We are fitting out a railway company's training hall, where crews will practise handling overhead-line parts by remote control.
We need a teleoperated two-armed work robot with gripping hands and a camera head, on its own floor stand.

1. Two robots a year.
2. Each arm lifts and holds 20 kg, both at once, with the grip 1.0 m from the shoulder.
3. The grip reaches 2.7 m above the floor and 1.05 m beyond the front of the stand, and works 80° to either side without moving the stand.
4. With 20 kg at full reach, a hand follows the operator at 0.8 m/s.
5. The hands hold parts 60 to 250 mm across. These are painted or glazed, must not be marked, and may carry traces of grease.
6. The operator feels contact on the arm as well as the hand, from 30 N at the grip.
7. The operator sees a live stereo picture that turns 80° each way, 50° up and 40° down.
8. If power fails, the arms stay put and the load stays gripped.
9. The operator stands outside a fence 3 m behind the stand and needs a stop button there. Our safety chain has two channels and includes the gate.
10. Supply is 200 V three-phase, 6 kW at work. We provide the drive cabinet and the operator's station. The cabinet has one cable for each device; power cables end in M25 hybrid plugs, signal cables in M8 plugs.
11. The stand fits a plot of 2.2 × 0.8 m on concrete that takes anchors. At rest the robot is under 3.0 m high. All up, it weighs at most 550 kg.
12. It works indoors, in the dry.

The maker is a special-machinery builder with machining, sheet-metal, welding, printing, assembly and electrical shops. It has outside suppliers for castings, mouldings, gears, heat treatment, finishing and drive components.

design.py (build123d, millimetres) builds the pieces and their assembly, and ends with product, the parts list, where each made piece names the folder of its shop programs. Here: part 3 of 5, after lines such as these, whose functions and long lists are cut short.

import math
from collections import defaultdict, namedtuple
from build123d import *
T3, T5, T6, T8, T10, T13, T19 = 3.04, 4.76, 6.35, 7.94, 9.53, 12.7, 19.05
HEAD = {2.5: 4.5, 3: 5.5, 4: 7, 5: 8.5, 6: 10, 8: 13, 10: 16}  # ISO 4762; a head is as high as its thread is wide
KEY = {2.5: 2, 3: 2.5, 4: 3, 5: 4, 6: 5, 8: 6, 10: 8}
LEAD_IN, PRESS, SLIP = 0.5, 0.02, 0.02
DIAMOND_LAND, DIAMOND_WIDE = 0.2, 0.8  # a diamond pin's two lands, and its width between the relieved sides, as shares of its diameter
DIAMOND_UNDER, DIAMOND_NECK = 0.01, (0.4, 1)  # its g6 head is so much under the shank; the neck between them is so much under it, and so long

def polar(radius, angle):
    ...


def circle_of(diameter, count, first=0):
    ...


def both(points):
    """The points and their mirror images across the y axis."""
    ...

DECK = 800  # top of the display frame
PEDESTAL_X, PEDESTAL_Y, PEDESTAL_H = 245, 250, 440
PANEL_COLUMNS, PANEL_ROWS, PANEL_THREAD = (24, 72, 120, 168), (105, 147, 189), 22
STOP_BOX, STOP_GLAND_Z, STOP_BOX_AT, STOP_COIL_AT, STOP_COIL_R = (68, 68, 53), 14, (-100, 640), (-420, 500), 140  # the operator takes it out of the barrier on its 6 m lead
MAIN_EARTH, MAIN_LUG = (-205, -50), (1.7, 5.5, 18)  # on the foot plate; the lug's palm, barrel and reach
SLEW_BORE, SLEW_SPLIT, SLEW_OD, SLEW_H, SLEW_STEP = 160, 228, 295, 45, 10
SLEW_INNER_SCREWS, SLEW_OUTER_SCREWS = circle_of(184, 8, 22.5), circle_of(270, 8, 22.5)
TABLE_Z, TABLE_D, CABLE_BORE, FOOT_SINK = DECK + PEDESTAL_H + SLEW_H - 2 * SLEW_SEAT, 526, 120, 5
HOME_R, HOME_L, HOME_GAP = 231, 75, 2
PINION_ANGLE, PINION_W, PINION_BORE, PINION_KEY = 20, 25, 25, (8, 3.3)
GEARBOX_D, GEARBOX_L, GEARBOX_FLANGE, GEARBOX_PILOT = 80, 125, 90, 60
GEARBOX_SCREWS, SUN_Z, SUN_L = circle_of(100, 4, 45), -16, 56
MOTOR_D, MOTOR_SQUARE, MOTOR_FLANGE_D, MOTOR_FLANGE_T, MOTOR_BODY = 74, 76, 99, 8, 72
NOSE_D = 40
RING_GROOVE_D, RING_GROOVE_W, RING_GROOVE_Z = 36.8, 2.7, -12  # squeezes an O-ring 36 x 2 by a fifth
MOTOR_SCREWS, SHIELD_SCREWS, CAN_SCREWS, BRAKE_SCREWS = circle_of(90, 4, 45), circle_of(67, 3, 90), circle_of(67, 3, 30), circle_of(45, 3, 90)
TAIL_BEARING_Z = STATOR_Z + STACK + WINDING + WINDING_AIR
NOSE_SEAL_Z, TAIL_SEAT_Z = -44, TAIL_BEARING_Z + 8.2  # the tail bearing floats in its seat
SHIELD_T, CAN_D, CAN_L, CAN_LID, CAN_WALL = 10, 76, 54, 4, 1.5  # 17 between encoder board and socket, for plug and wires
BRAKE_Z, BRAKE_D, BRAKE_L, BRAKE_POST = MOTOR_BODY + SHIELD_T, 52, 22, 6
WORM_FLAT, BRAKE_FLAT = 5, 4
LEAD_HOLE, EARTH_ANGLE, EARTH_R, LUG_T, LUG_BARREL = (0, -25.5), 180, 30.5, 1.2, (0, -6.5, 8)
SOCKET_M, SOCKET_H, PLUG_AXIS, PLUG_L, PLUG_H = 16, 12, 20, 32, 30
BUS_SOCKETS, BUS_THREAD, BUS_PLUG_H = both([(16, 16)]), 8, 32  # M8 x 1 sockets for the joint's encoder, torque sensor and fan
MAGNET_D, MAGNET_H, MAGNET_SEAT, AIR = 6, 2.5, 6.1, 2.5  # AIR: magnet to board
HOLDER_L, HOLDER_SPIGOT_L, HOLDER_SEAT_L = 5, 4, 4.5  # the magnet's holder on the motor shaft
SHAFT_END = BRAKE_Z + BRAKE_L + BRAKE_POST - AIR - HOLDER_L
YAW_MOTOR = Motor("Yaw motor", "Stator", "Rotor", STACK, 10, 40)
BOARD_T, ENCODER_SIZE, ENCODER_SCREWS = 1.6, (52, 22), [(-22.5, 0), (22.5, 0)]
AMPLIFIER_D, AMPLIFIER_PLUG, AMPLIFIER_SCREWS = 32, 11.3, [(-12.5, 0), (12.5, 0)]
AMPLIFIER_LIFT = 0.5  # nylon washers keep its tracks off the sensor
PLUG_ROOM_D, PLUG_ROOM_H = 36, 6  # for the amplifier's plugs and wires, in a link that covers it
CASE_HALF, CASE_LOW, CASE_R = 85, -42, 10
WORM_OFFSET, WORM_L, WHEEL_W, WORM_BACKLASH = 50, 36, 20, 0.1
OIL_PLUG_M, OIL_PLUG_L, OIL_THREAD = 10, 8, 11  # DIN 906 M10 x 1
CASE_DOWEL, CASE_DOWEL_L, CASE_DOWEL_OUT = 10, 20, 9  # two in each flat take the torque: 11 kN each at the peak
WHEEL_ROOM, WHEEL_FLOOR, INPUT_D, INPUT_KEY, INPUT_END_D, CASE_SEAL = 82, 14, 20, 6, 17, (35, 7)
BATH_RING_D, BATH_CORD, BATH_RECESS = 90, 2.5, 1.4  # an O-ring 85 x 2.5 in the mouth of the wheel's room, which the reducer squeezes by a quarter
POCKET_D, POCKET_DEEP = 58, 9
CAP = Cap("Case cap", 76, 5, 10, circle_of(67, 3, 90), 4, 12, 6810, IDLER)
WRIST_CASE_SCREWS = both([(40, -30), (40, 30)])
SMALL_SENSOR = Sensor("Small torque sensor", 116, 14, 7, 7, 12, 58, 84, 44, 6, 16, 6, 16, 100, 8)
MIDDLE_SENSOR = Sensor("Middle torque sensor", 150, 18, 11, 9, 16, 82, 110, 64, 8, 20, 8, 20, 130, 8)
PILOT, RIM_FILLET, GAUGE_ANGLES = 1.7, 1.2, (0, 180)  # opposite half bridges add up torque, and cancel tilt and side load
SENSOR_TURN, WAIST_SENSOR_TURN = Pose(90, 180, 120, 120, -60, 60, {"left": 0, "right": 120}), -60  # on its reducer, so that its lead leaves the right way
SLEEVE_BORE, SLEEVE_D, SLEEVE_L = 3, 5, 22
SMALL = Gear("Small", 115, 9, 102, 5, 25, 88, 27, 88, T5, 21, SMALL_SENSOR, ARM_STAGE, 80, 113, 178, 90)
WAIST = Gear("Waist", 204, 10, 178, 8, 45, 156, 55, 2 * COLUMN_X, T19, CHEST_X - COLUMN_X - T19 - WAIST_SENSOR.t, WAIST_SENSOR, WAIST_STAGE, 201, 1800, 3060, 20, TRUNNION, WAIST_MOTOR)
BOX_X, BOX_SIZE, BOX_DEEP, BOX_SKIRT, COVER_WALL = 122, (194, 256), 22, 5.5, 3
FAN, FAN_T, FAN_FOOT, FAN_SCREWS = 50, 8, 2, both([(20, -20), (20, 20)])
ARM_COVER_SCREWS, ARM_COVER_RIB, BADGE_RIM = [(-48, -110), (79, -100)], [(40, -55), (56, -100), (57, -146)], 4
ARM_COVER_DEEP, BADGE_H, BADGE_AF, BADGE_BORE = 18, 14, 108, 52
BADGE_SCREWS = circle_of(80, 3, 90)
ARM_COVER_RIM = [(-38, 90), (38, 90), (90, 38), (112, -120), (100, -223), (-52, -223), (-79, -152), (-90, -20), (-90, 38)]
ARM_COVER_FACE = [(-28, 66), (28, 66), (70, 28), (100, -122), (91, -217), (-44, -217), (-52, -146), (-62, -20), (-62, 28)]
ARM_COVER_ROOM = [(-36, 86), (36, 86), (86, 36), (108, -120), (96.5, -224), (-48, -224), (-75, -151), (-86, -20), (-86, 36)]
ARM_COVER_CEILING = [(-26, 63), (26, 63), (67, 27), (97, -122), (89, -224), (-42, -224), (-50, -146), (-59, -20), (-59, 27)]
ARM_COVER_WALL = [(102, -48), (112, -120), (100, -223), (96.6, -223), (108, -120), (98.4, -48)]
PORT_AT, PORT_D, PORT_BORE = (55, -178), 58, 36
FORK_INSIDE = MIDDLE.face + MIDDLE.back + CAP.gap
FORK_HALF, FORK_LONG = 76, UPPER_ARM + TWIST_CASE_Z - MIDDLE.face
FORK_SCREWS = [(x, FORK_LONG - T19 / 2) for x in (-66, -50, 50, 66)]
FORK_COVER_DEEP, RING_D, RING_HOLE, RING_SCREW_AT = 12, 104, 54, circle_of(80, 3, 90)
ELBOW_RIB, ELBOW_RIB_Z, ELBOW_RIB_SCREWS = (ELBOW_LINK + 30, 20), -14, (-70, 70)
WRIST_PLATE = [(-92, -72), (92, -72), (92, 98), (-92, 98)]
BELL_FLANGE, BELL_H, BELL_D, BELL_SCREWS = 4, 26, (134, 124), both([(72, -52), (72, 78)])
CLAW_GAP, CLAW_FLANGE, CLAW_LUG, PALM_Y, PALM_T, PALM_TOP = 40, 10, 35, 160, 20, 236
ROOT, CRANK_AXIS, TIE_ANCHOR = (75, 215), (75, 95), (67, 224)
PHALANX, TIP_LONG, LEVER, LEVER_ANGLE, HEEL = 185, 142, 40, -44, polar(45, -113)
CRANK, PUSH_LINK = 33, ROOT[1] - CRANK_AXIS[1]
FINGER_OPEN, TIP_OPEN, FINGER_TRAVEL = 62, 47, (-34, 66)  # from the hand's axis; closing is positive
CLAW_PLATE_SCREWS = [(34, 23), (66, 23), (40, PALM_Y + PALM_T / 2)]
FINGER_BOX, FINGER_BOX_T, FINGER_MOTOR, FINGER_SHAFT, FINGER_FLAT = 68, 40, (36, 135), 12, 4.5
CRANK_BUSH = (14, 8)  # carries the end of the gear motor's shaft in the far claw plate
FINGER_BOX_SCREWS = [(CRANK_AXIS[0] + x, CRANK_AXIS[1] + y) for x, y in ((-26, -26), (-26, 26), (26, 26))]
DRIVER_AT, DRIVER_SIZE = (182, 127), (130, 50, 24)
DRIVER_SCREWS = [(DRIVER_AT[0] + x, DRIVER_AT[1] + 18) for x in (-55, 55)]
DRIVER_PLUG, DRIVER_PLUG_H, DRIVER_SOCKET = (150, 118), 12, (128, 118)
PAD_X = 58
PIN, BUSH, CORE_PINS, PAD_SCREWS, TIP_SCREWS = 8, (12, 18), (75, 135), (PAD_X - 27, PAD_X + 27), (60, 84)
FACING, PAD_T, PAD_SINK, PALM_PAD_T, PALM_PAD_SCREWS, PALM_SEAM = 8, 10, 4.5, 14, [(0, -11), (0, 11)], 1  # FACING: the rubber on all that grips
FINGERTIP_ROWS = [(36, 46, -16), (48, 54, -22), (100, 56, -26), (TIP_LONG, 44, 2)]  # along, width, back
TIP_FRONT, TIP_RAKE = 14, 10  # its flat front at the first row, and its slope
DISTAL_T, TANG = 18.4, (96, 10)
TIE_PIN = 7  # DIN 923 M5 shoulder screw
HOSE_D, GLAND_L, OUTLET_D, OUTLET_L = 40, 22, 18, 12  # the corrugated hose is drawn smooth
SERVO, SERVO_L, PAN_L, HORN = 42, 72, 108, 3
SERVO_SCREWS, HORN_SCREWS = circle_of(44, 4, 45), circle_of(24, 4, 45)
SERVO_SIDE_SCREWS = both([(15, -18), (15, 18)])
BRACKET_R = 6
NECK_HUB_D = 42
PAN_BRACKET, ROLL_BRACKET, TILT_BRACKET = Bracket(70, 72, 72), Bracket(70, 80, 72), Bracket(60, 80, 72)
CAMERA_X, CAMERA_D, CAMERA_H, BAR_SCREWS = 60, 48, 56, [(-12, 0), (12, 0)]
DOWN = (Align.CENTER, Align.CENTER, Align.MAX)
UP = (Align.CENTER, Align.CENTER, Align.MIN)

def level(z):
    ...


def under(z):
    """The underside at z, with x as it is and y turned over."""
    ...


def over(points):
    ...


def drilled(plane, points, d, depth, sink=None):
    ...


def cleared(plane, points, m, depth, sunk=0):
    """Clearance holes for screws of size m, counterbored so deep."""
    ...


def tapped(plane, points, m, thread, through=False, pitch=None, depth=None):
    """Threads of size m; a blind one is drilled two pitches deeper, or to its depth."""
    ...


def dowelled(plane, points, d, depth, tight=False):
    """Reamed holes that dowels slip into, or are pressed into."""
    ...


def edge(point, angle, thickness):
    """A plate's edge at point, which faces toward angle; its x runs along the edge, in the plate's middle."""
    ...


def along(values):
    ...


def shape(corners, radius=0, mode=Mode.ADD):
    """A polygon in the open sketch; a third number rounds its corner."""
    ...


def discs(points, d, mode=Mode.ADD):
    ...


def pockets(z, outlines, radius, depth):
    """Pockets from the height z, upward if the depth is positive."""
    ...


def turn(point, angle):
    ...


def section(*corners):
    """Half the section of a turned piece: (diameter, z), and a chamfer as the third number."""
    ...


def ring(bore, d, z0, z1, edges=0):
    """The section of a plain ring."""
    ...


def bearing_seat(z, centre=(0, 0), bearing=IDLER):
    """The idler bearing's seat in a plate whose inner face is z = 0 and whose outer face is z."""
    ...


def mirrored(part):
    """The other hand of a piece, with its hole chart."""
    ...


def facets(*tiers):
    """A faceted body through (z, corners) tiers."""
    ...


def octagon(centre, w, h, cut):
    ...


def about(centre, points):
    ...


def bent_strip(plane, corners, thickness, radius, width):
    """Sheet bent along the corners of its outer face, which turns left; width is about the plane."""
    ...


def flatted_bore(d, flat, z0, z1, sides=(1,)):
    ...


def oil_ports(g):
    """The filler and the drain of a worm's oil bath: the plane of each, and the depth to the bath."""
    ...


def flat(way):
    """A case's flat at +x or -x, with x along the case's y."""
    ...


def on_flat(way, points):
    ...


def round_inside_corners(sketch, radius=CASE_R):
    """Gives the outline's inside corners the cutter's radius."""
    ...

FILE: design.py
def make_left_arm_cover():
    """Faceted front of the upper arm, with its six-sided boss and outer wall; z = 0 lies on the cheek."""
    deep, back = ARM_COVER_DEEP, 0.5 - 2 * CASE_HALF - T13
    hexagon = lambda af: circle_of(af / math.cos(math.radians(30)), 6, 0)
    with BuildPart() as cover:
        add(facets((-T13, ARM_COVER_RIM), (2, ARM_COVER_RIM), (deep, ARM_COVER_FACE)))
        add(facets((2, hexagon(BADGE_AF + 46)), (deep + BADGE_H + BADGE_RIM, hexagon(BADGE_AF + 16))))
        pockets(deep + BADGE_H, [hexagon(BADGE_AF + 2)], 10, BADGE_RIM)
        with BuildSketch(level(deep)):
            SlotArc(Edge.make_three_point_arc(*ARM_COVER_RIB), 12)
            discs([PORT_AT], PORT_D + 4, Mode.SUBTRACT)
        extrude(amount=2)
        with BuildSketch(level(back)):
            shape(ARM_COVER_WALL)
        extrude(amount=-back - T13)
        add(facets((-T13 - 0.01, ARM_COVER_ROOM), (1, ARM_COVER_ROOM), (deep - COVER_WALL, ARM_COVER_CEILING)), mode=Mode.SUBTRACT)
        with Locations(*ARM_COVER_SCREWS, *BADGE_SCREWS):
            Cylinder(7, deep - 1, align=UP)
        Cylinder(BADGE_BORE / 2, 100, mode=Mode.SUBTRACT)
        with Locations((0, -62, deep)):
            Box(26, 90, 2 * BADGE_H + 2, align=UP, mode=Mode.SUBTRACT)
        cleared(level(deep), ARM_COVER_SCREWS, 4, deep, 4.5)
        cleared(level(deep + BADGE_H), BADGE_SCREWS, 4, deep + BADGE_H)
    return cover.part


def make_right_arm_cover():
    return mirrored(make_left_arm_cover())


def make_shoulder_ring():
    with BuildPart() as badge:
        with BuildSketch():
            shape(circle_of(BADGE_AF / math.cos(math.radians(30)), 6), 10)
            Circle(BADGE_BORE / 2, mode=Mode.SUBTRACT)
            with Locations((0, -40)):
                Rectangle(26, 50, mode=Mode.SUBTRACT)
        extrude(amount=T3)
        cleared(level(T3), BADGE_SCREWS, 4, T3)
    return badge.part


def make_port_ring():
    with BuildPart() as trim:
        with BuildSketch():
            Circle(PORT_D / 2)
            Circle(PORT_BORE / 2 + 2, mode=Mode.SUBTRACT)
        extrude(amount=T5)
    return trim.part


def make_elbow_ring():
    with BuildPart() as trim:
        with BuildSketch():
            Circle(RING_D / 2)
            Circle(RING_HOLE / 2, mode=Mode.SUBTRACT)
        extrude(amount=T3)
        cleared(level(T3), RING_SCREW_AT, 4, T3)
    return trim.part


def fork_cheek(idler):
    with BuildSketch() as cheek:
        Circle(FORK_HALF)
        Rectangle(2 * FORK_HALF, FORK_LONG, align=(Align.CENTER, Align.MIN))
        if idler:
            for s in (-1, 1):
                shape([(s * 16, 84), (s * 60, 84), (s * 60, 0), (s * 44, 0), (s * 16, 56)], 6.5, Mode.SUBTRACT)
    extrude(cheek.sketch, amount=T13)
    cleared(level(T13), FORK_SCREWS, 8, T13)
    tapped(level(T13), RING_SCREW_AT, 4, T13, through=True)


def make_fork_drive_cheek():
    with BuildPart() as cheek:
        fork_cheek(idler=False)
        Cylinder(32, T13, align=UP, mode=Mode.SUBTRACT)
        cleared(level(T13), circle_of(MIDDLE_SENSOR.rim_circle, 6), 8, T13)
        dowelled(level(T13), both(MIDDLE_SENSOR.rim_dowels(SENSOR_TURN.upper)), MIDDLE_SENSOR.dowel, T13)  # a pair for each hand
    return cheek.part


def make_fork_idler_cheek():
    with BuildPart() as cheek:
        fork_cheek(idler=True)
        bearing_seat(T13)
    return cheek.part

def fork_bridge(bore):
    """The cheeks are screwed to its edges at +y and -y."""
    with BuildSketch() as plate:
        Rectangle(2 * FORK_HALF, FORK_INSIDE)
        Circle(bore / 2, mode=Mode.SUBTRACT)
    extrude(plate.sketch, amount=T19)
    for s in (-1, 1):
        tapped(edge((0, s * FORK_INSIDE / 2), s * 90, T19), along(x for x, _ in FORK_SCREWS), 8, 15)


def make_upper_fork_bridge():
    with BuildPart() as plate:
        fork_bridge(90)
        cleared(level(T19), circle_of(MIDDLE_SENSOR.rim_circle, 6), 8, T19, 8.5)
        dowelled(level(T19), both(MIDDLE_SENSOR.rim_dowels(SENSOR_TURN.twist)), MIDDLE_SENSOR.dowel, T19)  # a pair for each hand
    return plate.part


def make_forearm_bridge():
    with BuildPart() as plate:
        fork_bridge(CAP.d + 2)
        cleared(level(T19), WRIST_CASE_SCREWS, 8, T19, 8.5)
    return plate.part


def make_fork_cover():
    """Half the shell of a fork: z = 0 lies on a cheek, and two wings meet the other half's on the bridge."""
    def outline(grow, end):
        r = FORK_HALF + grow
        return [(r, end), (-r, end), (-r, -r * 0.42), (-r * 0.42, -r), (r * 0.42, -r), (r, -r * 0.42)]

    deep, wall = FORK_COVER_DEEP, FORK_HALF + 0.5
    with BuildPart() as cover:
        add(facets((-T13, outline(8, FORK_LONG)), (deep - 7, outline(8, FORK_LONG)), (deep, outline(1, FORK_LONG))))
        with BuildSketch(level(-T13)):
            with Locations(*both([(wall + 3.75, FORK_LONG - T19 / 2)])):
                Rectangle(7.5, T19)
        extrude(amount=0.2 - FORK_INSIDE / 2)
        add(facets((-T13, outline(0.5, FORK_LONG + 1)), (deep - COVER_WALL, outline(0.5, FORK_LONG + 1))), mode=Mode.SUBTRACT)
        with Locations(*RING_SCREW_AT):
            Cylinder(7, deep - 1, align=UP)
        Cylinder(RING_HOLE / 2 - 10, 100, mode=Mode.SUBTRACT)
        cleared(level(deep), RING_SCREW_AT, 4, deep)
    return cover.part


def make_elbow_rib():
    """The orange rail along the elbow link's front."""
    long, wide = ELBOW_RIB
    with BuildPart() as rib:
        with BuildSketch():
            shape(octagon((0, 0), long, wide, 5))
        extrude(amount=T8)
        cleared(level(T8), along(ELBOW_RIB_SCREWS), 4, T8, 4.2)
    return rib.part


def make_wrist_plate():
    with BuildPart() as plate:
        with BuildSketch():
            shape(WRIST_PLATE, 30)
            Circle(SMALL.body / 2 + 0.3, mode=Mode.SUBTRACT)
        extrude(amount=SMALL.lift)
        cleared(level(SMALL.lift), SMALL.screws, SMALL.m, SMALL.lift)
        tapped(level(SMALL.lift), BELL_SCREWS, 4, SMALL.lift, through=True)
    return plate.part


def make_wrist_cover():
    """A bell round the wrist's reducer; z = 0 lies on the wrist plate."""
    foot, mouth = BELL_D
    with BuildPart() as cover:
        with BuildSketch():
            shape(WRIST_PLATE, 30)
            offset(amount=-2)
        extrude(amount=BELL_FLANGE)
        revolve(section((0, BELL_FLANGE), (foot + 4, BELL_FLANGE), (foot - 2, BELL_FLANGE + 4), (mouth, BELL_H), (0, BELL_H)), Axis.Z)
        Cylinder(mouth / 2 - COVER_WALL, BELL_H, align=UP, mode=Mode.SUBTRACT)
        cleared(level(BELL_FLANGE), BELL_SCREWS, 4, BELL_FLANGE)
    return cover.part


# ======== Claw


def star(reach):
    """Three arms as wide as the gap between a finger's side plates."""
    with BuildSketch() as arms:
        with PolarLocations(0, 3):
            Rectangle(reach, CLAW_GAP, align=(Align.MIN, Align.CENTER))
        round_inside_corners(arms)
    return arms.sketch


def star_threads(points):
    for angle in (0, 120, 240):
        for s in (-1, 1):
            side = Plane((*polar(s * CLAW_GAP / 2, angle + 90), 0), x_dir=(*polar(1, angle), 0), z_dir=(*polar(s, angle + 90), 0))
            tapped(side, [(x, -s * y) for x, y in points], 5, 12)


def make_hand_base():
    s = SMALL_SENSOR
    with BuildPart() as base:
        lugs = star(76)
        with BuildSketch() as flange:
            Circle(s.d / 2)
            add(lugs)
            round_inside_corners(flange)
        extrude(amount=CLAW_FLANGE)
        extrude(lugs, amount=CLAW_LUG)
        cleared(level(CLAW_LUG), circle_of(s.rim_circle, 3), 8, CLAW_LUG, CLAW_LUG - CLAW_FLANGE)
        cleared(level(CLAW_FLANGE), circle_of(s.rim_circle, 3, 60), 8, CLAW_FLANGE)
        drilled(level(CLAW_LUG), [(0, 0)], 25, CLAW_LUG)
        Cylinder(PLUG_ROOM_D / 2, PLUG_ROOM_H, align=UP, mode=Mode.SUBTRACT)
        dowelled(under(0), s.rim_dowels(), s.dowel, CLAW_FLANGE)
        star_threads(CLAW_PLATE_SCREWS[:2])
    return base.part


def make_palm():
    with BuildPart() as palm:
        extrude(star(52), amount=PALM_T)
        Cylinder(19, PALM_TOP - PALM_Y, align=UP)
        star_threads([(x, y - PALM_Y) for x, y in CLAW_PLATE_SCREWS[2:]])
        tapped(level(PALM_TOP - PALM_Y), PALM_PAD_SCREWS, 4, 14)
    return palm.part


def palm_lobes():
    with BuildSketch() as lobes:
        Circle(40)
        with PolarLocations(42, 3, start_angle=60):
            SlotCenterToCenter(26, 50)
        round_inside_corners(lobes, 8)
    return lobes.sketch


def make_palm_pad():
    with BuildPart() as pad:
        extrude(palm_lobes(), amount=PALM_PAD_T)
        cleared(level(PALM_PAD_T), PALM_PAD_SCREWS, 4, PALM_PAD_T, PAD_SINK)
    return pad.part


def make_palm_facing():
    """Covers one of the palm's three lobes."""
    lobes = palm_lobes()
    with BuildPart() as facing:
        with BuildSketch():
            add(lobes)
            shape(about((-PALM_SEAM / 2, 0), [(0, 0), *(polar(200, a) for a in (120, 180, 240))]), mode=Mode.INTERSECT)
        extrude(amount=FACING)
    return facing.part


def make_claw_plate():
    with BuildPart() as plate:
        with BuildSketch():
            shape([(27, CLAW_FLANGE + 1, 2), (80, CLAW_FLANGE + 1, 6), (110, 60, 10), (110, 130, 10), (92, 165, 20), (92, 233, 14), (52, 233, 8), (27, 186, 10)])
            shape([(60, 140), (86, 140), (76, 194), (60, 194)], 6, Mode.SUBTRACT)
        extrude(amount=T6)
        cleared(level(T6), CLAW_PLATE_SCREWS, 5, T6)
        tapped(level(T6), [*FINGER_BOX_SCREWS, TIE_ANCHOR], 5, T6, through=True)
        drilled(level(T6), [ROOT], PIN - PRESS, T6)
        drilled(level(T6), [CRANK_AXIS], CRANK_BUSH[0] - PRESS, T6)
    return plate.part


def make_finger_motor():
    """Worm gear motor; z = 0 lies on the claw plate, about its output shaft."""
    d, long = FINGER_MOTOR
    with BuildPart() as case:
        with BuildSketch():
            RectangleRounded(FINGER_BOX, FINGER_BOX, 6)
        extrude(amount=FINGER_BOX_T)
        with Locations(Location((FINGER_BOX / 2, -15, FINGER_BOX_T / 2), (0, 90, 0))):
            Cylinder(d / 2, long, align=UP)
        cleared(level(FINGER_BOX_T), about((-CRANK_AXIS[0], -CRANK_AXIS[1]), FINGER_BOX_SCREWS), 5, FINGER_BOX_T)
        revolve(section((0, 0), (FINGER_SHAFT + 0.1, 0), (FINGER_SHAFT + 0.1, 11.9), (24.2, 11.9), (24.2, 30), (0, 30)), Axis.Z, mode=Mode.SUBTRACT)
    return case.part


def make_finger_motor_shaft():
    out, end = T6 + CLAW_GAP - 0.5, T6 + CLAW_GAP + CRANK_BUSH[1]
    with BuildPart() as shaft:
        revolve(section((0, -end), (PIN, -end, LEAD_IN), (PIN, -out), (FINGER_SHAFT, -out, LEAD_IN), (FINGER_SHAFT, 12), (24, 12), (24, 29.9), (0, 29.9)), Axis.Z)
        with Locations(*((0, s * (FINGER_FLAT + 2), -T6) for s in (-1, 1))):
            Box(FINGER_SHAFT, 4, out, align=DOWN, mode=Mode.SUBTRACT)
    return shaft.part


def make_drive_frame():
    """The bright frame round a finger's motor and driver."""
    with BuildPart() as frame:
        with BuildSketch():
            shape([(39, 59), (256, 52), (256, 156), (112, 156), (39, 131)], 6)
            shape([(114, 64), (244, 62), (244, 136), (114, 136)], 5, Mode.SUBTRACT)
            discs([CRANK_AXIS], 40, Mode.SUBTRACT)
        extrude(amount=T5)
        cleared(level(T5), FINGER_BOX_SCREWS, 5, T5)
        cleared(level(T5), DRIVER_SCREWS, 4, T5)
    return frame.part


def make_finger_driver():
    with BuildPart() as driver:
        with Locations(DRIVER_AT):
            Box(*DRIVER_SIZE, align=DOWN)
        with Locations((*DRIVER_PLUG, -DRIVER_SIZE[2] / 2)):
            Cylinder(8, DRIVER_SIZE[2] + 2 * DRIVER_PLUG_H)  # its two bus plugs, in and out
        tapped(level(0), DRIVER_SCREWS, 4, 9)
        tapped(level(0), [DRIVER_SOCKET], 8, BUS_THREAD + 2, pitch=1)
    return driver.part


def make_crank():
    with BuildPart() as crank:
        with BuildSketch():
            shape([(0, -12), (CRANK, -9), (CRANK, 9), (0, 12)])
            Circle(13)
            discs([(CRANK, 0)], 20)
        extrude(amount=T10)
        flatted_bore(FINGER_SHAFT + 0.04, FINGER_FLAT, 0, T10, (-1, 1))
        drilled(level(T10), [(CRANK, 0)], PIN - PRESS, T10)
    return crank.part


def make_push_link():
    with BuildPart() as link:
        with BuildSketch():
            Rectangle(PUSH_LINK, 12, align=(Align.MIN, Align.CENTER))
            discs(along((0, PUSH_LINK)), 20)
        extrude(amount=T13)
        drilled(level(T13), along((0, PUSH_LINK)), BUSH[0] - PRESS, T13)
    return link.part


def make_finger_bar():
    """x runs along the finger from its root; its back is toward -y."""
    ear = polar(LEVER, LEVER_ANGLE)
    with BuildPart() as bar:
        with BuildSketch():
            shape([(0, 10), (-6, -10), (ear[0] - 6, ear[1] - 7), (ear[0] + 4, ear[1] - 9), (92, -10, 40), (PHALANX, -10), (PHALANX, 10)])
            discs([(0, 0), (PHALANX, 0)], 26)
            discs([ear], 20.5)
        extrude(amount=T10)
        drilled(level(T10), [ear, *along((*CORE_PINS, PHALANX))], PIN - PRESS, T10)
        drilled(level(T10), [(0, 0)], PIN + 0.5, T10)
    return bar.part


def make_finger_core():
    with BuildPart() as core:
        with BuildSketch():
            Rectangle(PHALANX - 32, 20, align=(Align.MIN, Align.CENTER))
            Circle(12)
        extrude(amount=T19)
        drilled(level(T19), [(0, 0)], BUSH[0] - PRESS, T19)
        drilled(level(T19), along(CORE_PINS), PIN - PRESS, T19)
        tapped(edge((0, 10), 90, T19), along(-x for x in PAD_SCREWS), 4, 12)
    return core.part


def pad_outline():
    with BuildSketch() as outline:
        shape(octagon((PAD_X, 0), 70, 50, 8), 6)
    return outline.sketch


def make_finger_pad():
    """z = 0 lies on the finger's bars."""
    with BuildPart() as pad:
        extrude(pad_outline(), amount=PAD_T)
        cleared(level(PAD_T), along(PAD_SCREWS), 4, PAD_T, PAD_SINK)
    return pad.part


def make_pad_facing():
    with BuildPart() as facing:
        extrude(pad_outline(), amount=FACING)
    return facing.part


def make_distal_link():
    """About the knuckle; its heel stands out to the tie rod."""
    long, half = TANG
    with BuildPart() as link:
        with BuildSketch() as outline:
            shape([(0, half), (-11, -4), (HEEL[0] - 8, HEEL[1] + 2), (HEEL[0] + 7, HEEL[1] - 5), (30, -half), (long, -half, 2), (long, half, 2)])
            Circle(12.5)
            discs([HEEL], 18)
            round_inside_corners(outline, 6)
        extrude(amount=DISTAL_T)
        with Locations(HEEL):
            Cylinder(9, DISTAL_T / 2 + CLAW_GAP / 2 + T6, align=UP)
        drilled(level(DISTAL_T), [(0, 0)], BUSH[0] - PRESS, DISTAL_T)
        tapped(level(DISTAL_T / 2 + CLAW_GAP / 2 + T6), [HEEL], 5, 10)
        tapped(edge((0, half), 90, DISTAL_T), along(-x for x in TIP_SCREWS), 4, 12)
    return link.part


def tip_face():
    """The fingertip's front; its y runs back toward the knuckle."""
    return Plane((0, TIP_FRONT, FINGERTIP_ROWS[0][0]), x_dir=(1, 0, 0), z_dir=(0, *polar(1, -TIP_RAKE)))


def make_fingertip():
    """A wedge along z, from the knuckle; its gripping face is toward +y."""
    def row(z, w, back):
        half = [(w / 2 - 6, back), (w / 2, back + 6), (w / 2, TIP_FRONT + (z - FINGERTIP_ROWS[0][0]) * math.tan(math.radians(TIP_RAKE)))]
        return z, half + [(-x, y) for x, y in reversed(half)]

    with BuildPart() as tip:
        add(facets(*(row(*sizes) for sizes in FINGERTIP_ROWS)))
        Box(DISTAL_T + 0.4, 2 * TANG[1] + 0.4, TANG[0] + 0.5, align=UP, mode=Mode.SUBTRACT)
        cleared(Plane((0, 50, 0), x_dir=(0, 0, 1), z_dir=(0, 1, 0)), along(TIP_SCREWS), 4, 50, 50 - TANG[1] - 6)
    return tip.part


def make_tip_facing():
    on_face = lambda z: (FINGERTIP_ROWS[0][0] - z) / math.cos(math.radians(TIP_RAKE))
    half = [(w / 2, on_face(z)) for z, w, _ in FINGERTIP_ROWS]
    with BuildPart() as facing:
        with BuildSketch():
            shape(half + [(-x, y) for x, y in reversed(half)], 4)
            discs([(0, on_face(z)) for z in TIP_SCREWS], 10, Mode.SUBTRACT)
        extrude(amount=FACING)
    return facing.part


def crank_angles(closed=0):
    """The directions of crank and push link, with the finger closed so far from its pose."""
    x, y = (a + b - c for a, b, c in zip(ROOT, polar(LEVER, 90 - FINGER_OPEN + LEVER_ANGLE + closed), CRANK_AXIS))
    crank = math.atan2(y, x) - math.acos((CRANK ** 2 + x * x + y * y - PUSH_LINK ** 2) / (2 * CRANK * math.hypot(x, y)))
    return math.degrees(crank), math.degrees(math.atan2(y - CRANK * math.sin(crank), x - CRANK * math.cos(crank)))


def crank_turn(closed):
    return round(crank_angles(closed)[0] - crank_angles()[0])


KNUCKLE = tuple(a + b for a, b in zip(ROOT, polar(PHALANX, 90 - FINGER_OPEN)))
TIE_END = tuple(a + b for a, b in zip(KNUCKLE, turn(HEEL, 90 - TIP_OPEN)))


def make_tie_rod():
    long = math.dist(TIE_ANCHOR, TIE_END)
    with BuildPart() as rod:
        with BuildSketch():
            Rectangle(long, 10, align=(Align.MIN, Align.CENTER))
            discs(along((0, long)), 17)
        extrude(amount=T5)
        drilled(level(T5), along((0, long)), TIE_PIN + 0.03, T5)
    return rod.part


# ======== Head


def servo_case(long):
    """z = 0 is the face that its horn stands out of."""
    with BuildPart() as case:
        with BuildSketch():
            shape(octagon((0, 0), SERVO, SERVO, 3))
        extrude(amount=-long)
        Cylinder(17.1, 10.1, align=DOWN, mode=Mode.SUBTRACT)
        tapped(under(-long), SERVO_SCREWS, 3, 9)
        tapped(Plane.XZ.offset(SERVO / 2).shift_origin((0, -SERVO / 2, -long / 2)), SERVO_SIDE_SCREWS, 3, 8)
    return case.part


def make_servo_horn():
    with BuildPart() as horn:
        revolve(ring(0, 34, -10, HORN, 0.5), Axis.Z)
        tapped(level(HORN), HORN_SCREWS, 3, 10)
    return horn.part


def neck_bracket(b):
    """An angle: the round-nosed leg has its axis on z and its outer face at z = 0; the foot lies at +y and runs toward -z."""
    bent_strip(Plane.YZ, [(b.rise, -b.reach), (b.rise, 0), (0, 0)], T5, BRACKET_R, b.wide)
    Cylinder(b.wide / 2, T5, align=DOWN)


def bracket_foot(b, z):
    """The outer face of an angle's foot, about a point z along it."""
    return Plane((0, b.rise, z), x_dir=(1, 0, 0), z_dir=(0, 1, 0))


def make_pan_bracket():
    with BuildPart() as bracket:
        neck_bracket(PAN_BRACKET)
        cleared(level(0), SERVO_SCREWS, 3, T5)
        cleared(bracket_foot(PAN_BRACKET, -T5 - SERVO_L / 2), HORN_SCREWS, 3, T5)
    return bracket.part


def make_roll_bracket():
    with BuildPart() as bracket:
        neck_bracket(ROLL_BRACKET)
        cleared(level(0), HORN_SCREWS, 3, T5)
        cleared(bracket_foot(ROLL_BRACKET, -T5 - HORN - SERVO_L / 2), [(y, x) for x, y in SERVO_SIDE_SCREWS], 3, T5)
    return bracket.part


def make_tilt_bracket():
    with BuildPart() as bracket:
        neck_bracket(TILT_BRACKET)
        cleared(level(0), HORN_SCREWS, 3, T5)
        tapped(bracket_foot(TILT_BRACKET, -T5 - HORN - SERVO_L / 2), [(y, x) for x, y in BAR_SCREWS], 4, T5, through=True)
    return bracket.part


def make_neck_hub():
    with BuildPart() as hub:
        Cylinder(NECK_HUB_D / 2, T3, align=UP)
        cleared(level(T3), [*HORN_SCREWS, *(turn(p, 45) for p in HORN_SCREWS)], 3, T3)
        drilled(level(T3), [(0, 0)], 8, T3)
    return hub.part


def make_neck_collar():
    with BuildPart() as collar:
        with BuildSketch():
            RectangleRounded(170, 90, 30)
        extrude(amount=T19)
        cleared(level(T19), HORN_SCREWS, 3, T19)
    return collar.part


def make_camera_bar():
    with BuildPart() as bar:
        with BuildSketch():
            RectangleRounded(2 * CAMERA_X + 56, 40, 10)
        extrude(amount=T10)
        cleared(level(T10), BAR_SCREWS + both([(CAMERA_X, -8), (CAMERA_X, 8)]), 4, T10)
    return bar.part


def make_camera():
    """A ball on a foot; it looks toward -y."""
    with BuildPart() as camera:
        Cylinder(14, CAMERA_H - CAMERA_D / 2, align=UP)
        with Locations((0, 0, CAMERA_H - 6)):
            Sphere(CAMERA_D / 2)
            Cylinder(15, 30, align=UP, rotation=(90, 0, 0))
        tapped(under(0), [(0, -8), (0, 8)], 4, 9)
    return camera.part


# ======== Bought parts


def cap_screw(m, long):
    """ISO 4762, about the face under its head."""
    with BuildPart() as screw:
        Cylinder(m / 2, long, align=DOWN)
        Cylinder(HEAD[m] / 2, m, align=UP)
        with BuildSketch(level(m)):
            RegularPolygon(KEY[m] / 2, 6, major_radius=False)
        extrude(amount=-0.55 * m, mode=Mode.SUBTRACT)
    return screw.part


def flat_screw(long):
    """ISO 10642 M8, about the top of its head."""
    with BuildPart() as screw:
        revolve(section((0, -long), (8, -long), (8, -4.96), (17.92, 0), (0, 0)), Axis.Z)
        with BuildSketch():
            RegularPolygon(2.5, 6, major_radius=False)
        extrude(amount=-3.5, mode=Mode.SUBTRACT)
    return screw.part


def diamond_pin(s):
    """A sensor's second hub dowel: round where it is pressed in; in the reducer it bears on two lands, at +y and -y"""
    d, head, neck, land = s.dowel, s.dowel - DIAMOND_UNDER, s.dowel - DIAMOND_NECK[0], DIAMOND_LAND * s.dowel / 2
    shank_z, reach = s.dowel_l - s.web + 1, math.sqrt((head / 2) ** 2 - land ** 2)
    head_z = shank_z - DIAMOND_NECK[1]
    with BuildPart() as pin:
        revolve(section((0, 0), (head, 0, LEAD_IN), (head, head_z), (neck, head_z), (neck, shank_z), (d, shank_z + LEAD_IN), (d, s.dowel_l, LEAD_IN), (0, s.dowel_l)), Axis.Z)
        with BuildSketch():
            for side in (-1, 1):
                shape([(side * x, y) for x, y in ((land, -reach), (DIAMOND_WIDE * d / 2, 0), (land, reach), (d, d), (d, -d))])
        extrude(amount=head_z, mode=Mode.SUBTRACT)
    return pin.part


def make_eye_bolt():
    with BuildPart() as bolt:
        revolve(section((0, -20), (8, -20), (8, 0), (20, 0), (20, 4), (12, 7), (0, 7)), Axis.Z)
        with Locations((0, 0, 18)):
            Torus(14, 3.9, rotation=(0, 90, 0))
    return bolt.part


def make_tie_screw():
    with BuildPart() as screw:
        revolve(section((0, -7), (5, -7), (5, 0), (TIE_PIN - 0.02, 0), (TIE_PIN - 0.02, 5), (11, 5), (11, 7.7, 0.6), (0, 7.7)), Axis.Z)
        with Locations((0, 0, 7.7)):
            Box(12, 1.2, 2.6, mode=Mode.SUBTRACT)
    return screw.part


def race(bore, d, wide, gap=0):
    """Where the rings of a ball bearing meet; the outer ring is drawn with its balls and seals."""
    split, edge_ = bore + 0.32 * (d - bore) + gap, 3 * gap
    return [(split, edge_), (split, 0.35 * wide), (split - 0.1 * (d - bore), wide / 2), (split, 0.65 * wide), (split, wide - edge_)]


def inner_ring(bore, d, wide):
    with BuildPart() as part:
        revolve(section((bore, wide), (bore, 0), *race(bore, d, wide)), Axis.Z)
    return part.part


def outer_ring(bore, d, wide):
    land = bore + 0.7 * (d - bore)
    with BuildPart() as part:
        revolve(section(*race(bore, d, wide, 0.1), (land, wide - 0.3), (land, wide), (d, wide), (d, 0), (land, 0), (land, 0.3)), Axis.Z)
    return part.part


def lip_seal(shaft, d, wide):
    with BuildPart() as seal:
        revolve(section((shaft + 3, 0), (d, 0), (d, wide), (d - 3, wide), (d - 3, 1.5), (shaft + 4, 1.5), (shaft + 3, wide - 1), (shaft, wide - 2), (shaft, wide - 3)), Axis.Z)
    return seal.part


def circlip(groove, wide, lug, t):
    """DIN 471. It thins toward its gap at -y."""
    r = groove / 2
    with BuildPart() as clip:
        with BuildSketch():
            with Locations((0, 0.2 * wide)):
                Circle(r + 0.8 * wide)
            with Locations((0, -r - lug)):
                Rectangle(0.3 * groove + 5, 2 * lug, align=(Align.CENTER, Align.MIN))
            Circle(r + lug, mode=Mode.INTERSECT)
            Circle(r, mode=Mode.SUBTRACT)
            Rectangle(0.2 * groove, groove, align=(Align.CENTER, Align.MAX), mode=Mode.SUBTRACT)
        extrude(amount=t)
    return clip.part


def make_nose_circlip():
    with BuildPart() as clip:
        with BuildSketch():
            Circle(33.7 / 2)
            with Locations((0, -0.6)):
                Circle(14.3, mode=Mode.SUBTRACT)
            discs(both([(5.8, -12.9)]), 5)
            discs(both([(5.8, -12.9)]), 2.5, Mode.SUBTRACT)
            Rectangle(6.4, 20, align=(Align.CENTER, Align.MAX), mode=Mode.SUBTRACT)
        extrude(amount=1.2)
    return clip.part


def make_fan():
    with BuildPart() as fan:
        with BuildSketch(level(FAN_FOOT)):
            RectangleRounded(FAN, FAN, 3)
            Circle(FAN / 2 - 2, mode=Mode.SUBTRACT)
            Circle(11)
            for angle in (0, 60, 120):
                Rectangle(FAN - 3, 5, rotation=angle)
        extrude(amount=FAN_T)
        with Locations(*FAN_SCREWS):
            Cylinder(4, FAN_FOOT, align=UP)
        cleared(level(FAN_FOOT + FAN_T), FAN_SCREWS, 3, FAN_FOOT + FAN_T, 4)
    return fan.part


def make_slewing_inner_ring():
    middle = SLEW_H / 2
    with BuildPart() as race:
        revolve(section((SLEW_BORE, 0, LEAD_IN), (SLEW_SPLIT - 0.2, 0), (SLEW_SPLIT - 0.2, middle - 8), (SLEW_SPLIT + 15.8, middle), (SLEW_SPLIT - 0.2, middle + 8), (SLEW_SPLIT - 0.2, SLEW_H - SLEW_STEP), (SLEW_BORE, SLEW_H - SLEW_STEP, 1)), Axis.Z)
        tapped(under(0), SLEW_INNER_SCREWS, 10, 22)
    return race.part


def make_slewing_outer_ring():
    middle = SLEW_H / 2
    with BuildPart() as race:
        revolve(section((SLEW_SPLIT, SLEW_STEP), (SLEW_OD, SLEW_STEP, 1), (SLEW_OD, SLEW_H, LEAD_IN), (SLEW_SPLIT, SLEW_H), (SLEW_SPLIT, middle + 8), (SLEW_SPLIT + 16, middle), (SLEW_SPLIT, middle - 8)), Axis.Z)
        cleared(under(SLEW_STEP), SLEW_OUTER_SCREWS, 10, SLEW_H - SLEW_STEP, 11)
    return race.part


def make_yaw_gearbox():
    """z = 0 is its output flange; the servo motor goes on its lower end."""
    with BuildPart() as case:
        revolve(section((PINION_BORE + 0.2, 12), (GEARBOX_PILOT - 0.02, 12, 1), (GEARBOX_PILOT - 0.02, 0), (GEARBOX_D, 0), (GEARBOX_D, -75), (62, -82), (62, -GEARBOX_L), (NOSE_D, -GEARBOX_L),
                        (NOSE_D, SUN_Z - SUN_L - 0.1), (54.2, SUN_Z - SUN_L - 0.1), (54.2, SUN_Z + 8.3), (PINION_BORE + 0.2, SUN_Z + 8.3)), Axis.Z)
        for z, side, t in ((-10, GEARBOX_FLANGE, 10), (-GEARBOX_L, MOTOR_SQUARE, 14)):
            with BuildSketch(level(z)):
                RectangleRounded(side, side, 3)
                Circle(30, mode=Mode.SUBTRACT)
            extrude(amount=t)
        tapped(level(0), GEARBOX_SCREWS, 6, 10, through=True)
        tapped(under(-GEARBOX_L), MOTOR_SCREWS, 5, 14, through=True)
    return case.part


def make_yaw_gearbox_input():
    """The hub that takes the motor's shaft, and the room of the two stages."""
    low, tip = YAW_MOTOR.nose + 6 - GEARBOX_L, YAW_MOTOR.tip + 1 - GEARBOX_L
    with BuildPart() as hub:
        revolve(section((0, low), (30, low), (30, SUN_Z - SUN_L), (54, SUN_Z - SUN_L), (54, SUN_Z - SUN_L + 8), (20, SUN_Z - SUN_L + 8), (20, SUN_Z - 8), (54, SUN_Z - 8), (54, SUN_Z), (0, SUN_Z)), Axis.Z)
        flatted_bore(12, WORM_FLAT, low, tip)
    return hub.part


def make_yaw_gearbox_output():
    """With its key."""
    seat = TABLE_Z - PINION_W + 2 - (DECK + PEDESTAL_H - T19)
    with BuildPart() as shaft:
        revolve(section((0, SUN_Z + 0.2), (54, SUN_Z + 0.2), (54, SUN_Z + 8.2), (PINION_BORE, SUN_Z + 8.2), (PINION_BORE, 12.3), (34, 12.3), (34, seat), (PINION_BORE, seat), (PINION_BORE, seat + PINION_W),
                        (23.9, seat + PINION_W), (23.9, seat + PINION_W + 1.3), (PINION_BORE, seat + PINION_W + 1.3), (PINION_BORE, seat + PINION_W + 4, LEAD_IN), (0, seat + PINION_W + 4)), Axis.Z)
        with Locations((0, 0, seat + 2)):
            Box(PINION_BORE / 2 + 3, 7.98, PINION_W - 4, align=(Align.MIN, Align.CENTER, Align.MIN))
    return shaft.part


def box_end(j, way):
    return Plane((0, way * j.high / 2, j.foot + j.deep / 2), x_dir=(1, 0, 0), z_dir=(0, way, 0))


def junction_box(j):
    """A die-cast box with its terminal rail and glands; it stands on its feet at z = 0."""
    with BuildPart() as box:
        with BuildSketch(level(j.foot)):
            RectangleRounded(j.wide, j.high, 6)
        extrude(amount=j.deep)
        chamfer(box.faces().sort_by(Axis.Z)[-1].edges(), 2)
        for x, y, z, angle, d in j.glands:
            with Locations(Plane((x, y, j.foot + j.deep / 2 + z), z_dir=(*polar(1, angle), 0))):
                Cylinder(d / 2, GLAND_L, align=UP)
        with Locations(*((x, y, j.foot + j.deep) for x, y in j.outlets)):
            Cylinder(OUTLET_D / 2, OUTLET_L, align=UP)
        with Locations(*j.screws):
            Cylinder(5, j.foot, align=UP)
        cleared(level(j.foot + j.deep), j.screws, 4, j.foot + j.deep, j.deep - 4)
        for way in (-1, 1) if j.sockets else ():  # either end is on top, in a left or a right arm
            tapped(box_end(j, way), [(x, way * y) for x, y in j.sockets], 8, BUS_THREAD + 2, pitch=1)
    return box.part


def make_panel_socket():
    with BuildPart() as socket:
        revolve(section((0, -PANEL_THREAD), (25, -PANEL_THREAD), (25, 0), (32, 0), (32, 4), (27, 4), (27, 20), (22, 20), (22, 8), (0, 8)), Axis.Z)
    return socket.part


def panel_nut(m):
    with BuildPart() as nut:
        with BuildSketch():
            RegularPolygon(m / 2 + 3, 6, major_radius=False)
            Circle(m / 2, mode=Mode.SUBTRACT)
        extrude(amount=4)
    return nut.part


def make_home_switch():
    """z = 0 is its sensing face."""
    with BuildPart() as switch:
        revolve(section((0, -HOME_L), (10, -HOME_L), (10, 5 - HOME_L), (12, 5 - HOME_L), (12, 0, 0.5), (0, 0)), Axis.Z)
    return switch.part


def make_main_earth_lug():
    """Its wire leaves toward +x."""
    palm, barrel, reach = MAIN_LUG
    with BuildPart() as lug:
        with BuildSketch():
            Circle(5)
            Rectangle(reach - 6, barrel, align=(Align.MIN, Align.CENTER))
            Circle(3.2, mode=Mode.SUBTRACT)
        extrude(amount=palm)
        with Locations(Location((reach, 0, barrel / 2 + 0.1), (0, 90, 0))):
            Cylinder(barrel / 2, 8, align=DOWN)
    return lug.part


def make_nose_ring():
    with BuildPart() as seal:
        Torus(19, 1)
    return seal.part


def make_bath_ring():
    with BuildPart() as seal:
        Torus((BATH_RING_D - BATH_CORD) / 2, BATH_CORD / 2)
    return seal.part


def make_oil_plug():
    with BuildPart() as plug:
        Cylinder(OIL_PLUG_M / 2, OIL_PLUG_L, align=DOWN)
        with BuildSketch():
            RegularPolygon(2.5, 6, major_radius=False)
        extrude(amount=-4, mode=Mode.SUBTRACT)
    return plug.part


def make_stop_box():
    """Its gland points toward -x."""
    with BuildPart() as box:
        Box(*STOP_BOX, align=UP)
        fillet(box.edges().filter_by(Axis.Z), 6)
        with Locations(Plane((-STOP_BOX[0] / 2, 0, STOP_GLAND_Z), z_dir=(-1, 0, 0))):
            Cylinder(11, GLAND_L, align=UP)
    return box.part


def make_stop_button():
    with BuildPart() as button:
        revolve(section((0, 0), (29.5, 0), (29.5, 11), (22, 11), (22, 20), (40, 20), (40, 39, 5), (0, 39)), Axis.Z)
    return button.part


# ======== Where each copy lies, what carries it, and in which order it goes in

PLACES, BODIES = defaultdict(list), defaultdict(list)
JOINS, JOINTS, COUPLES, LOOPS, DRIVES, CABLES, TOOLS, ORDER = [], [], [], [], [], [], [], []
FRAMES, GROUPS = {}, set()  # the place of each link, on the left side; the sub-assemblies' names
PORTS = {}  # where a lead leaves each electric part: its body, and a place whose z points along the lead
X, Y, Z, UNDER = Vector(1, 0, 0), Vector(0, 1, 0), Vector(0, 0, 1), Rot(180, 0, 0)


def place(origin=(0, 0, 0), z=Z, x=X):
    return Plane(origin, x_dir=x, z_dir=z).location


def way_of(at, v=Z):
    return (at * Pos(v)).position - at.position


def numbers(v):
    return [round(c, 5) for c in v]


class Bench:
    """One sub-assembly, step by step. Places are given for the left side; a bench of side -1 mirrors them."""

    def __init__(self, body, side=1, steps=None):
        self.body, self.side, self.steps = body, side, [] if steps is None else steps

    def aside(self, body=None):
        return Bench(body or self.body, self.side)

    def seen(self, v):
        return numbers((self.side * v.X, v.Y, v.Z))

    def sided(self, at, flip="x"):
        """flip: the piece's own axis of symmetry, or the thickness of a plate that is turned over."""
        if self.side > 0:
            return at
        plate = not isinstance(flip, str)
        at = at * Pos(0, 0, flip) if plate else at
        x, z = Vector(self.seen(way_of(at, X * 1000))), Vector(self.seen(way_of(at, Z * 1000)))
        return place(self.seen(at.position), -z if plate else z, -x if flip == "x" else x)

    def copy(self, piece, at, body=None, flip="x"):
        PLACES[piece].append(self.sided(at, flip))
        BODIES[body or self.body].append(name := f"{piece}-{len(PLACES[piece])}")
        return name

    def step(self, names, way, travel):
        self.steps.append({"put": names, "from": self.seen(way), "travel": round(travel)} if self.steps else {"put": names})

    def put(self, piece, at, way=Z, travel=40, body=None, flip="x", join=None):
        """way: where it comes from, in the piece's own axes. join: the copy that it is pressed or glued to, and how."""
        name = self.copy(piece, at, body, flip)
        self.step([name], way_of(at, way), travel)
        if join:
            JOINS.append([name, *join])
        return name

    def screws(self, m, long, at, points, body=None, sunk=0, kind="Screw", then=None):
        """then: the move that brings them in front of their holes, where there is no straight way."""
        names, travel = [self.copy(f"{kind} M{m}x{long}", at * Pos(*p), body) for p in points], long + max(m, sunk + 2)
        if then:
            self.steps.append({"put": names, "path": [self.seen(way_of(at, Z * travel)), self.seen(way_of(at, then))]})
        else:
            self.step(names, way_of(at), travel)

    def dowels(self, d, long, at, points, holder):
        """Pressed into the holder; at: their outer ends."""
        names = [self.copy(f"Pin {d}x{long}", at * Pos(*p, -long)) for p in points]
        self.step(names, way_of(at), long + 5)
        JOINS.extend([name, holder, "press"] for name in names)

    def take(self, name, bench, way, travel):
        name = f"{name} {sum(len(copies) for copies in PLACES.values())}" if name in GROUPS else name
        GROUPS.add(name)
        self.steps.append({"group": name, "steps": bench.steps})
        started = any("put" in s for s in self.steps)
        self.steps.append({"put": ["@" + name], "from": self.seen(way), "travel": round(travel)} if started else {"put": ["@" + name]})

    def bearing(self, number, at, inner, outer, way=Z, travel=30):
        names = [self.copy(f"Bearing {number} {ring_} ring", at, body) for ring_, body in (("inner", inner), ("outer", outer))]
        self.step(names, way_of(at, way), travel)
        return names

    def hinge(self, name, on, moves, at, axis=Z, limits=None):
        a = way_of(at, axis) * self.side
        JOINTS.append({"name": name, "type": "hinge", "on": on, "moves": moves, "at": self.seen(at.position), "axis": self.seen(a), **({"range": list(limits)} if limits else {})})


def top(at, z):
    return at * Pos(0, 0, z)


def beneath(at, z=0):
    return at * Pos(0, 0, z) * UNDER


def sensor_sockets(b, name, at, points, body=None):
    b.step([b.copy("Sensor socket", at * Pos(*p), body) for p in points], way_of(at), BUS_THREAD + 4)
    PORTS.update({(name, k): (body or b.body, at * Pos(*p)) for k, p in enumerate(points)})

def servo_motor(parent, name, body, at, plug, m, stage=None):
    """Builds a motor aside, with the worm of that stage, and screws it to the flange at `at`. Gives its stator, rotor and worm."""
    b, turning, rear, worm = parent.aside(body), f"{name} rotor", top(at, m.extra), None
    housing = b.put(f"{m.name} housing", at)
    if m.sealed:
        b.put("Motor seal", beneath(at, NOSE_SEAL_Z + 6), Z, 25, join=(housing, "press"))  # its open side faces the oil
    stator = b.put(m.stator, at, Z, m.stack + 20, join=(housing, "glue"))
    r = b.aside(turning)
    shaft = r.put(f"{m.name} shaft", at)
    rotor = r.put(m.rotor, at, Z, m.stack + 50, join=(shaft, "glue"))
    holder = r.put("Magnet holder", top(rear, SHAFT_END), Z, 10, join=(shaft, "glue"))
    r.put("Encoder magnet", top(rear, SHAFT_END + HOLDER_L - MAGNET_H), Z, 10, join=(holder, "glue"))
    b.take(turning, r, way_of(at), MOTOR_BODY + m.extra + m.tip + 5)
    JOINS.append([b.bearing(6002, top(at, m.bearing), turning, body, -Z, 70)[0], shaft, "press"])
    b.put("Nose circlip", top(at, m.bearing - 1.2), -Z, 60)
    JOINS.append([b.bearing(6001, top(rear, TAIL_BEARING_Z), turning, body, Z, 45)[0], shaft, "press"])
    b.put("Motor shield", rear, Z, 45)
    b.screws(3, 16, top(rear, BRAKE_Z), SHIELD_SCREWS)
    x, y = polar(EARTH_R, EARTH_ANGLE)
    lug = rear * Pos(b.side * x, y, BRAKE_Z) * Rot(0, 0, b.side * EARTH_ANGLE)  # the shield is the same in both arms
    b.put("Earth lug", lug, Z, 10)
    b.screws(3, 6, top(lug, LUG_T), [(0, 0)])
    b.step([b.copy("Brake body", top(rear, BRAKE_Z)), b.copy("Brake disc", top(rear, BRAKE_Z), turning)], way_of(at), 32)
    b.screws(3, 30, top(rear, BRAKE_Z + BRAKE_L), BRAKE_SCREWS)
    board = BRAKE_Z + BRAKE_L + BRAKE_POST + BOARD_T
    b.put("Encoder board", beneath(rear, board), -Z, 10)
    b.screws(3, 6, top(rear, board), ENCODER_SCREWS)
    b.put("Motor can", rear, Z, 40)
    lid = top(rear, BRAKE_Z + CAN_L)
    b.screws(3, 60, lid, CAN_SCREWS)
    sensor_sockets(b, name, lid, BUS_SOCKETS)
    b.put("Motor socket", lid, Z, 12)
    b.put("Motor plug", lid * Rot(0, 0, plug), Z, 15)
    if stage:
        b.put("Nose ring", top(at, RING_GROOVE_Z), -Z, 100)
        worm = b.put(stage.name, top(at, -CASE_HALF), -Z, 60, turning)
        b.put("Worm circlip", top(at, -CASE_HALF - WORM_L / 2 - 1), -Z, 10, turning)
    parent.take(f"{name} motor", b, way_of(at), m.tip + 5)
    if stage:  # the worm is screwed into its wheel
        moves = [parent.seen(way_of(at, Z * long)) for long in (WORM_L, m.tip + 5 - WORM_L)]
        parent.steps[-1] = {"put": parent.steps[-1]["put"], "path": moves, "lead": round(stage.lead, 3), "at": parent.seen(at.position)}
    parent.screws(5, 16, top(at, MOTOR_FLANGE_T), MOTOR_SCREWS, body)
    parent.hinge(turning, body, turning, at)
    PORTS[name, "motor"] = body, lid * Rot(0, 0, plug) * place((0, PLUG_L, PLUG_AXIS), Y)
    PORTS[name, "inside"] = body, rear
    PORTS[name, "earth"] = body, lug * Pos(LUG_BARREL)
    return stator, rotor, worm


def gear_drive(b, name, g, case, at, out, bodies, hand, plug, lead, lift=None, blind=False):
    """Fills a gear case: reducer, worm wheel, torque sensor, encoder and motor. at, out: the case's place, on its own body and on the output's. plug, lead: the angles at which the motor's and the sensor's cables leave."""
    (body, driven), s, c, turning = bodies, g.sensor, g.cap, f"{name} input"
    out, seal = out * Rot(0, 0, lead), top(at, g.worm - WHEEL_FLOOR - CASE_SEAL[1])
    b.put("Case seal", seal, Z, 20 - g.worm + WHEEL_FLOOR, body, join=(case, "press"))
    if g.bath_ring:
        b.put("Bath ring", top(at, (g.seat_floor - BATH_RECESS - g.deep) / 2), Z, g.deep + 20, body)
    if lift:
        b.put(lift[0], lift[1], Z, 20, body)
    seat, r = top(at, g.lift), b.aside(turning)
    unit = [r.copy(f"{g.name} reducer housing", seat, body), r.copy(f"{g.name} reducer output", top(out, g.lift), driven), r.copy(f"{g.name} reducer input", seat)]
    r.step(unit, Z, 0)
    r.put("Rod bush", seal, -Z, 15, join=(unit[2], "press"))
    wheel = r.put(f"{g.stage.name} wheel", top(at, g.worm), -Z, 40)
    r.put("Wheel circlip", top(at, g.worm - WHEEL_W / 2 - 1.2), -Z, 15)
    b.take(f"{name} reducer", r, way_of(at), g.lift - g.worm + 30)
    b.screws(g.m, g.screw, top(seat, g.flange), g.screws, body)

    hub, t = top(out, g.lift + g.rise), b.aside(driven)
    sensor = t.put(s.name, hub)
    dowel_ends, (round_at, diamond_at) = top(hub, s.web - 0.5), s.hub_dowels
    t.dowels(s.dowel, s.dowel_l, dowel_ends, [round_at], sensor)
    t.put(f"Diamond pin {s.dowel}x{s.dowel_l}", dowel_ends * Pos(*diamond_at, -s.dowel_l), Z, s.dowel_l + 5, join=(sensor, "press"))  # a relieved side faces the round dowel, so the lands take the torque
    t.dowels(s.dowel, s.dowel_l, top(hub, s.t + s.dowel_l / 2), s.rim_dowels(), sensor)
    outlet = hub * Rot(0, 0, -s.lead) * place((0, -s.d / 2, (s.web + s.t) / 2), -Y)
    t.put("Lead grommet", top(outlet, 1 - SLEEVE_L), Z, SLEEVE_L + 5, join=(sensor, "press"))
    rod = t.put(f"{g.name} encoder rod", top(hub, -PILOT - g.rod), -Z, 15, join=(sensor, "press"))
    t.put("Encoder magnet", top(hub, -PILOT - g.rod), -Z, 10, join=(rod, "glue"))
    for angle in GAUGE_ANGLES:
        t.put("Strain gauge", hub * Rot(0, 0, angle) * Pos(sum(s.window) / 2, 0, s.web), Z, 15, join=(sensor, "glue"))
    t.step([t.copy("Board washer", hub * Pos(*p, s.web)) for p in AMPLIFIER_SCREWS], way_of(hub), 15)
    t.put("Amplifier board", top(hub, s.web + AMPLIFIER_LIFT), Z, 15)
    t.screws(2.5, 6, top(hub, s.web + AMPLIFIER_LIFT + BOARD_T), AMPLIFIER_SCREWS)
    b.take(f"{name} sensor", t, way_of(at), g.rod + 5)
    b.screws(s.hub_m, s.hub_screw, top(hub, s.grip), s.hub_screws, driven)

    board = POCKET_DEEP - g.back - BOARD_T
    b.put("Encoder board", top(at, board), -Z, 15, body)
    b.screws(3, 6, beneath(at, board), ENCODER_SCREWS, body)
    b.put(c.name, beneath(at, -g.back), Z, 15, body)
    b.screws(c.m, c.screw, beneath(at, -g.back - c.t), over(c.screws), body)

    stator, rotor, worm = servo_motor(b, name, body, at * place((hand * CASE_HALF, WORM_OFFSET, g.worm), X * hand, Y), plug, g.motor, g.stage)
    if not blind:
        b.put("Bore cap", at * place((-hand * (CASE_HALF - 7.5), WORM_OFFSET, g.worm), X * -hand, Y), Z, 15, body, join=(case, "press"))
    for plane, _ in oil_ports(g):  # two thirds full of polyglycol oil ISO VG 220
        b.put("Oil plug", top(at * plane.location, 1), Z, 12, body)
    b.hinge(turning, body, turning, at)
    joint = next(j for j in JOINTS if j["name"] == name)
    sense = round(Vector(joint["axis"]).dot(Vector(JOINTS[-1]["axis"]))) * (1 if joint["moves"] == driven else -1)
    COUPLES.append({"follows": turning, "drive": name, "ratio": sense * g.ratio * (1 if g is WAIST else -1), "between": [unit[2], unit[1]], "unit": True})
    COUPLES.append({"follows": f"{name} rotor", "drive": turning, "ratio": g.stage.ratio * hand * b.side, "between": [worm, wheel]})
    DRIVES.append({"joint": name, "by": [stator, rotor], "rated": g.rated, "peak": g.peak, "speed": g.speed, "brake": True})
    PORTS[name, "sensor"] = driven, outlet, 12 - s.d / 2
    PORTS[name, "gauge"] = driven, top(hub, s.web), sum(s.window) / 2 - 4
    PORTS[name, "encoder"] = body, beneath(at, -g.back - c.t), BOARD_T - POCKET_DEEP - c.t


def case_dowels(b, g, case, at):
    for way in (-1, 1):
        b.dowels(CASE_DOWEL, CASE_DOWEL_L, top(at * flat(way).location, CASE_DOWEL_OUT), on_flat(way, g.side_dowels), case)


def with_idler(b, name, piece, at, body, cap_body, way, centre=(0, 0), cap=CAP):
    """A plate with its bearing pressed in, slipped onto a journal."""
    c = b.aside(body)
    plate = c.put(piece, at)
    _, outer = c.bearing(cap.number, at * Pos(*centre), cap_body, body, -Z, 20)
    JOINS.append([outer, plate, "press"])
    b.take(name, c, way, 25)
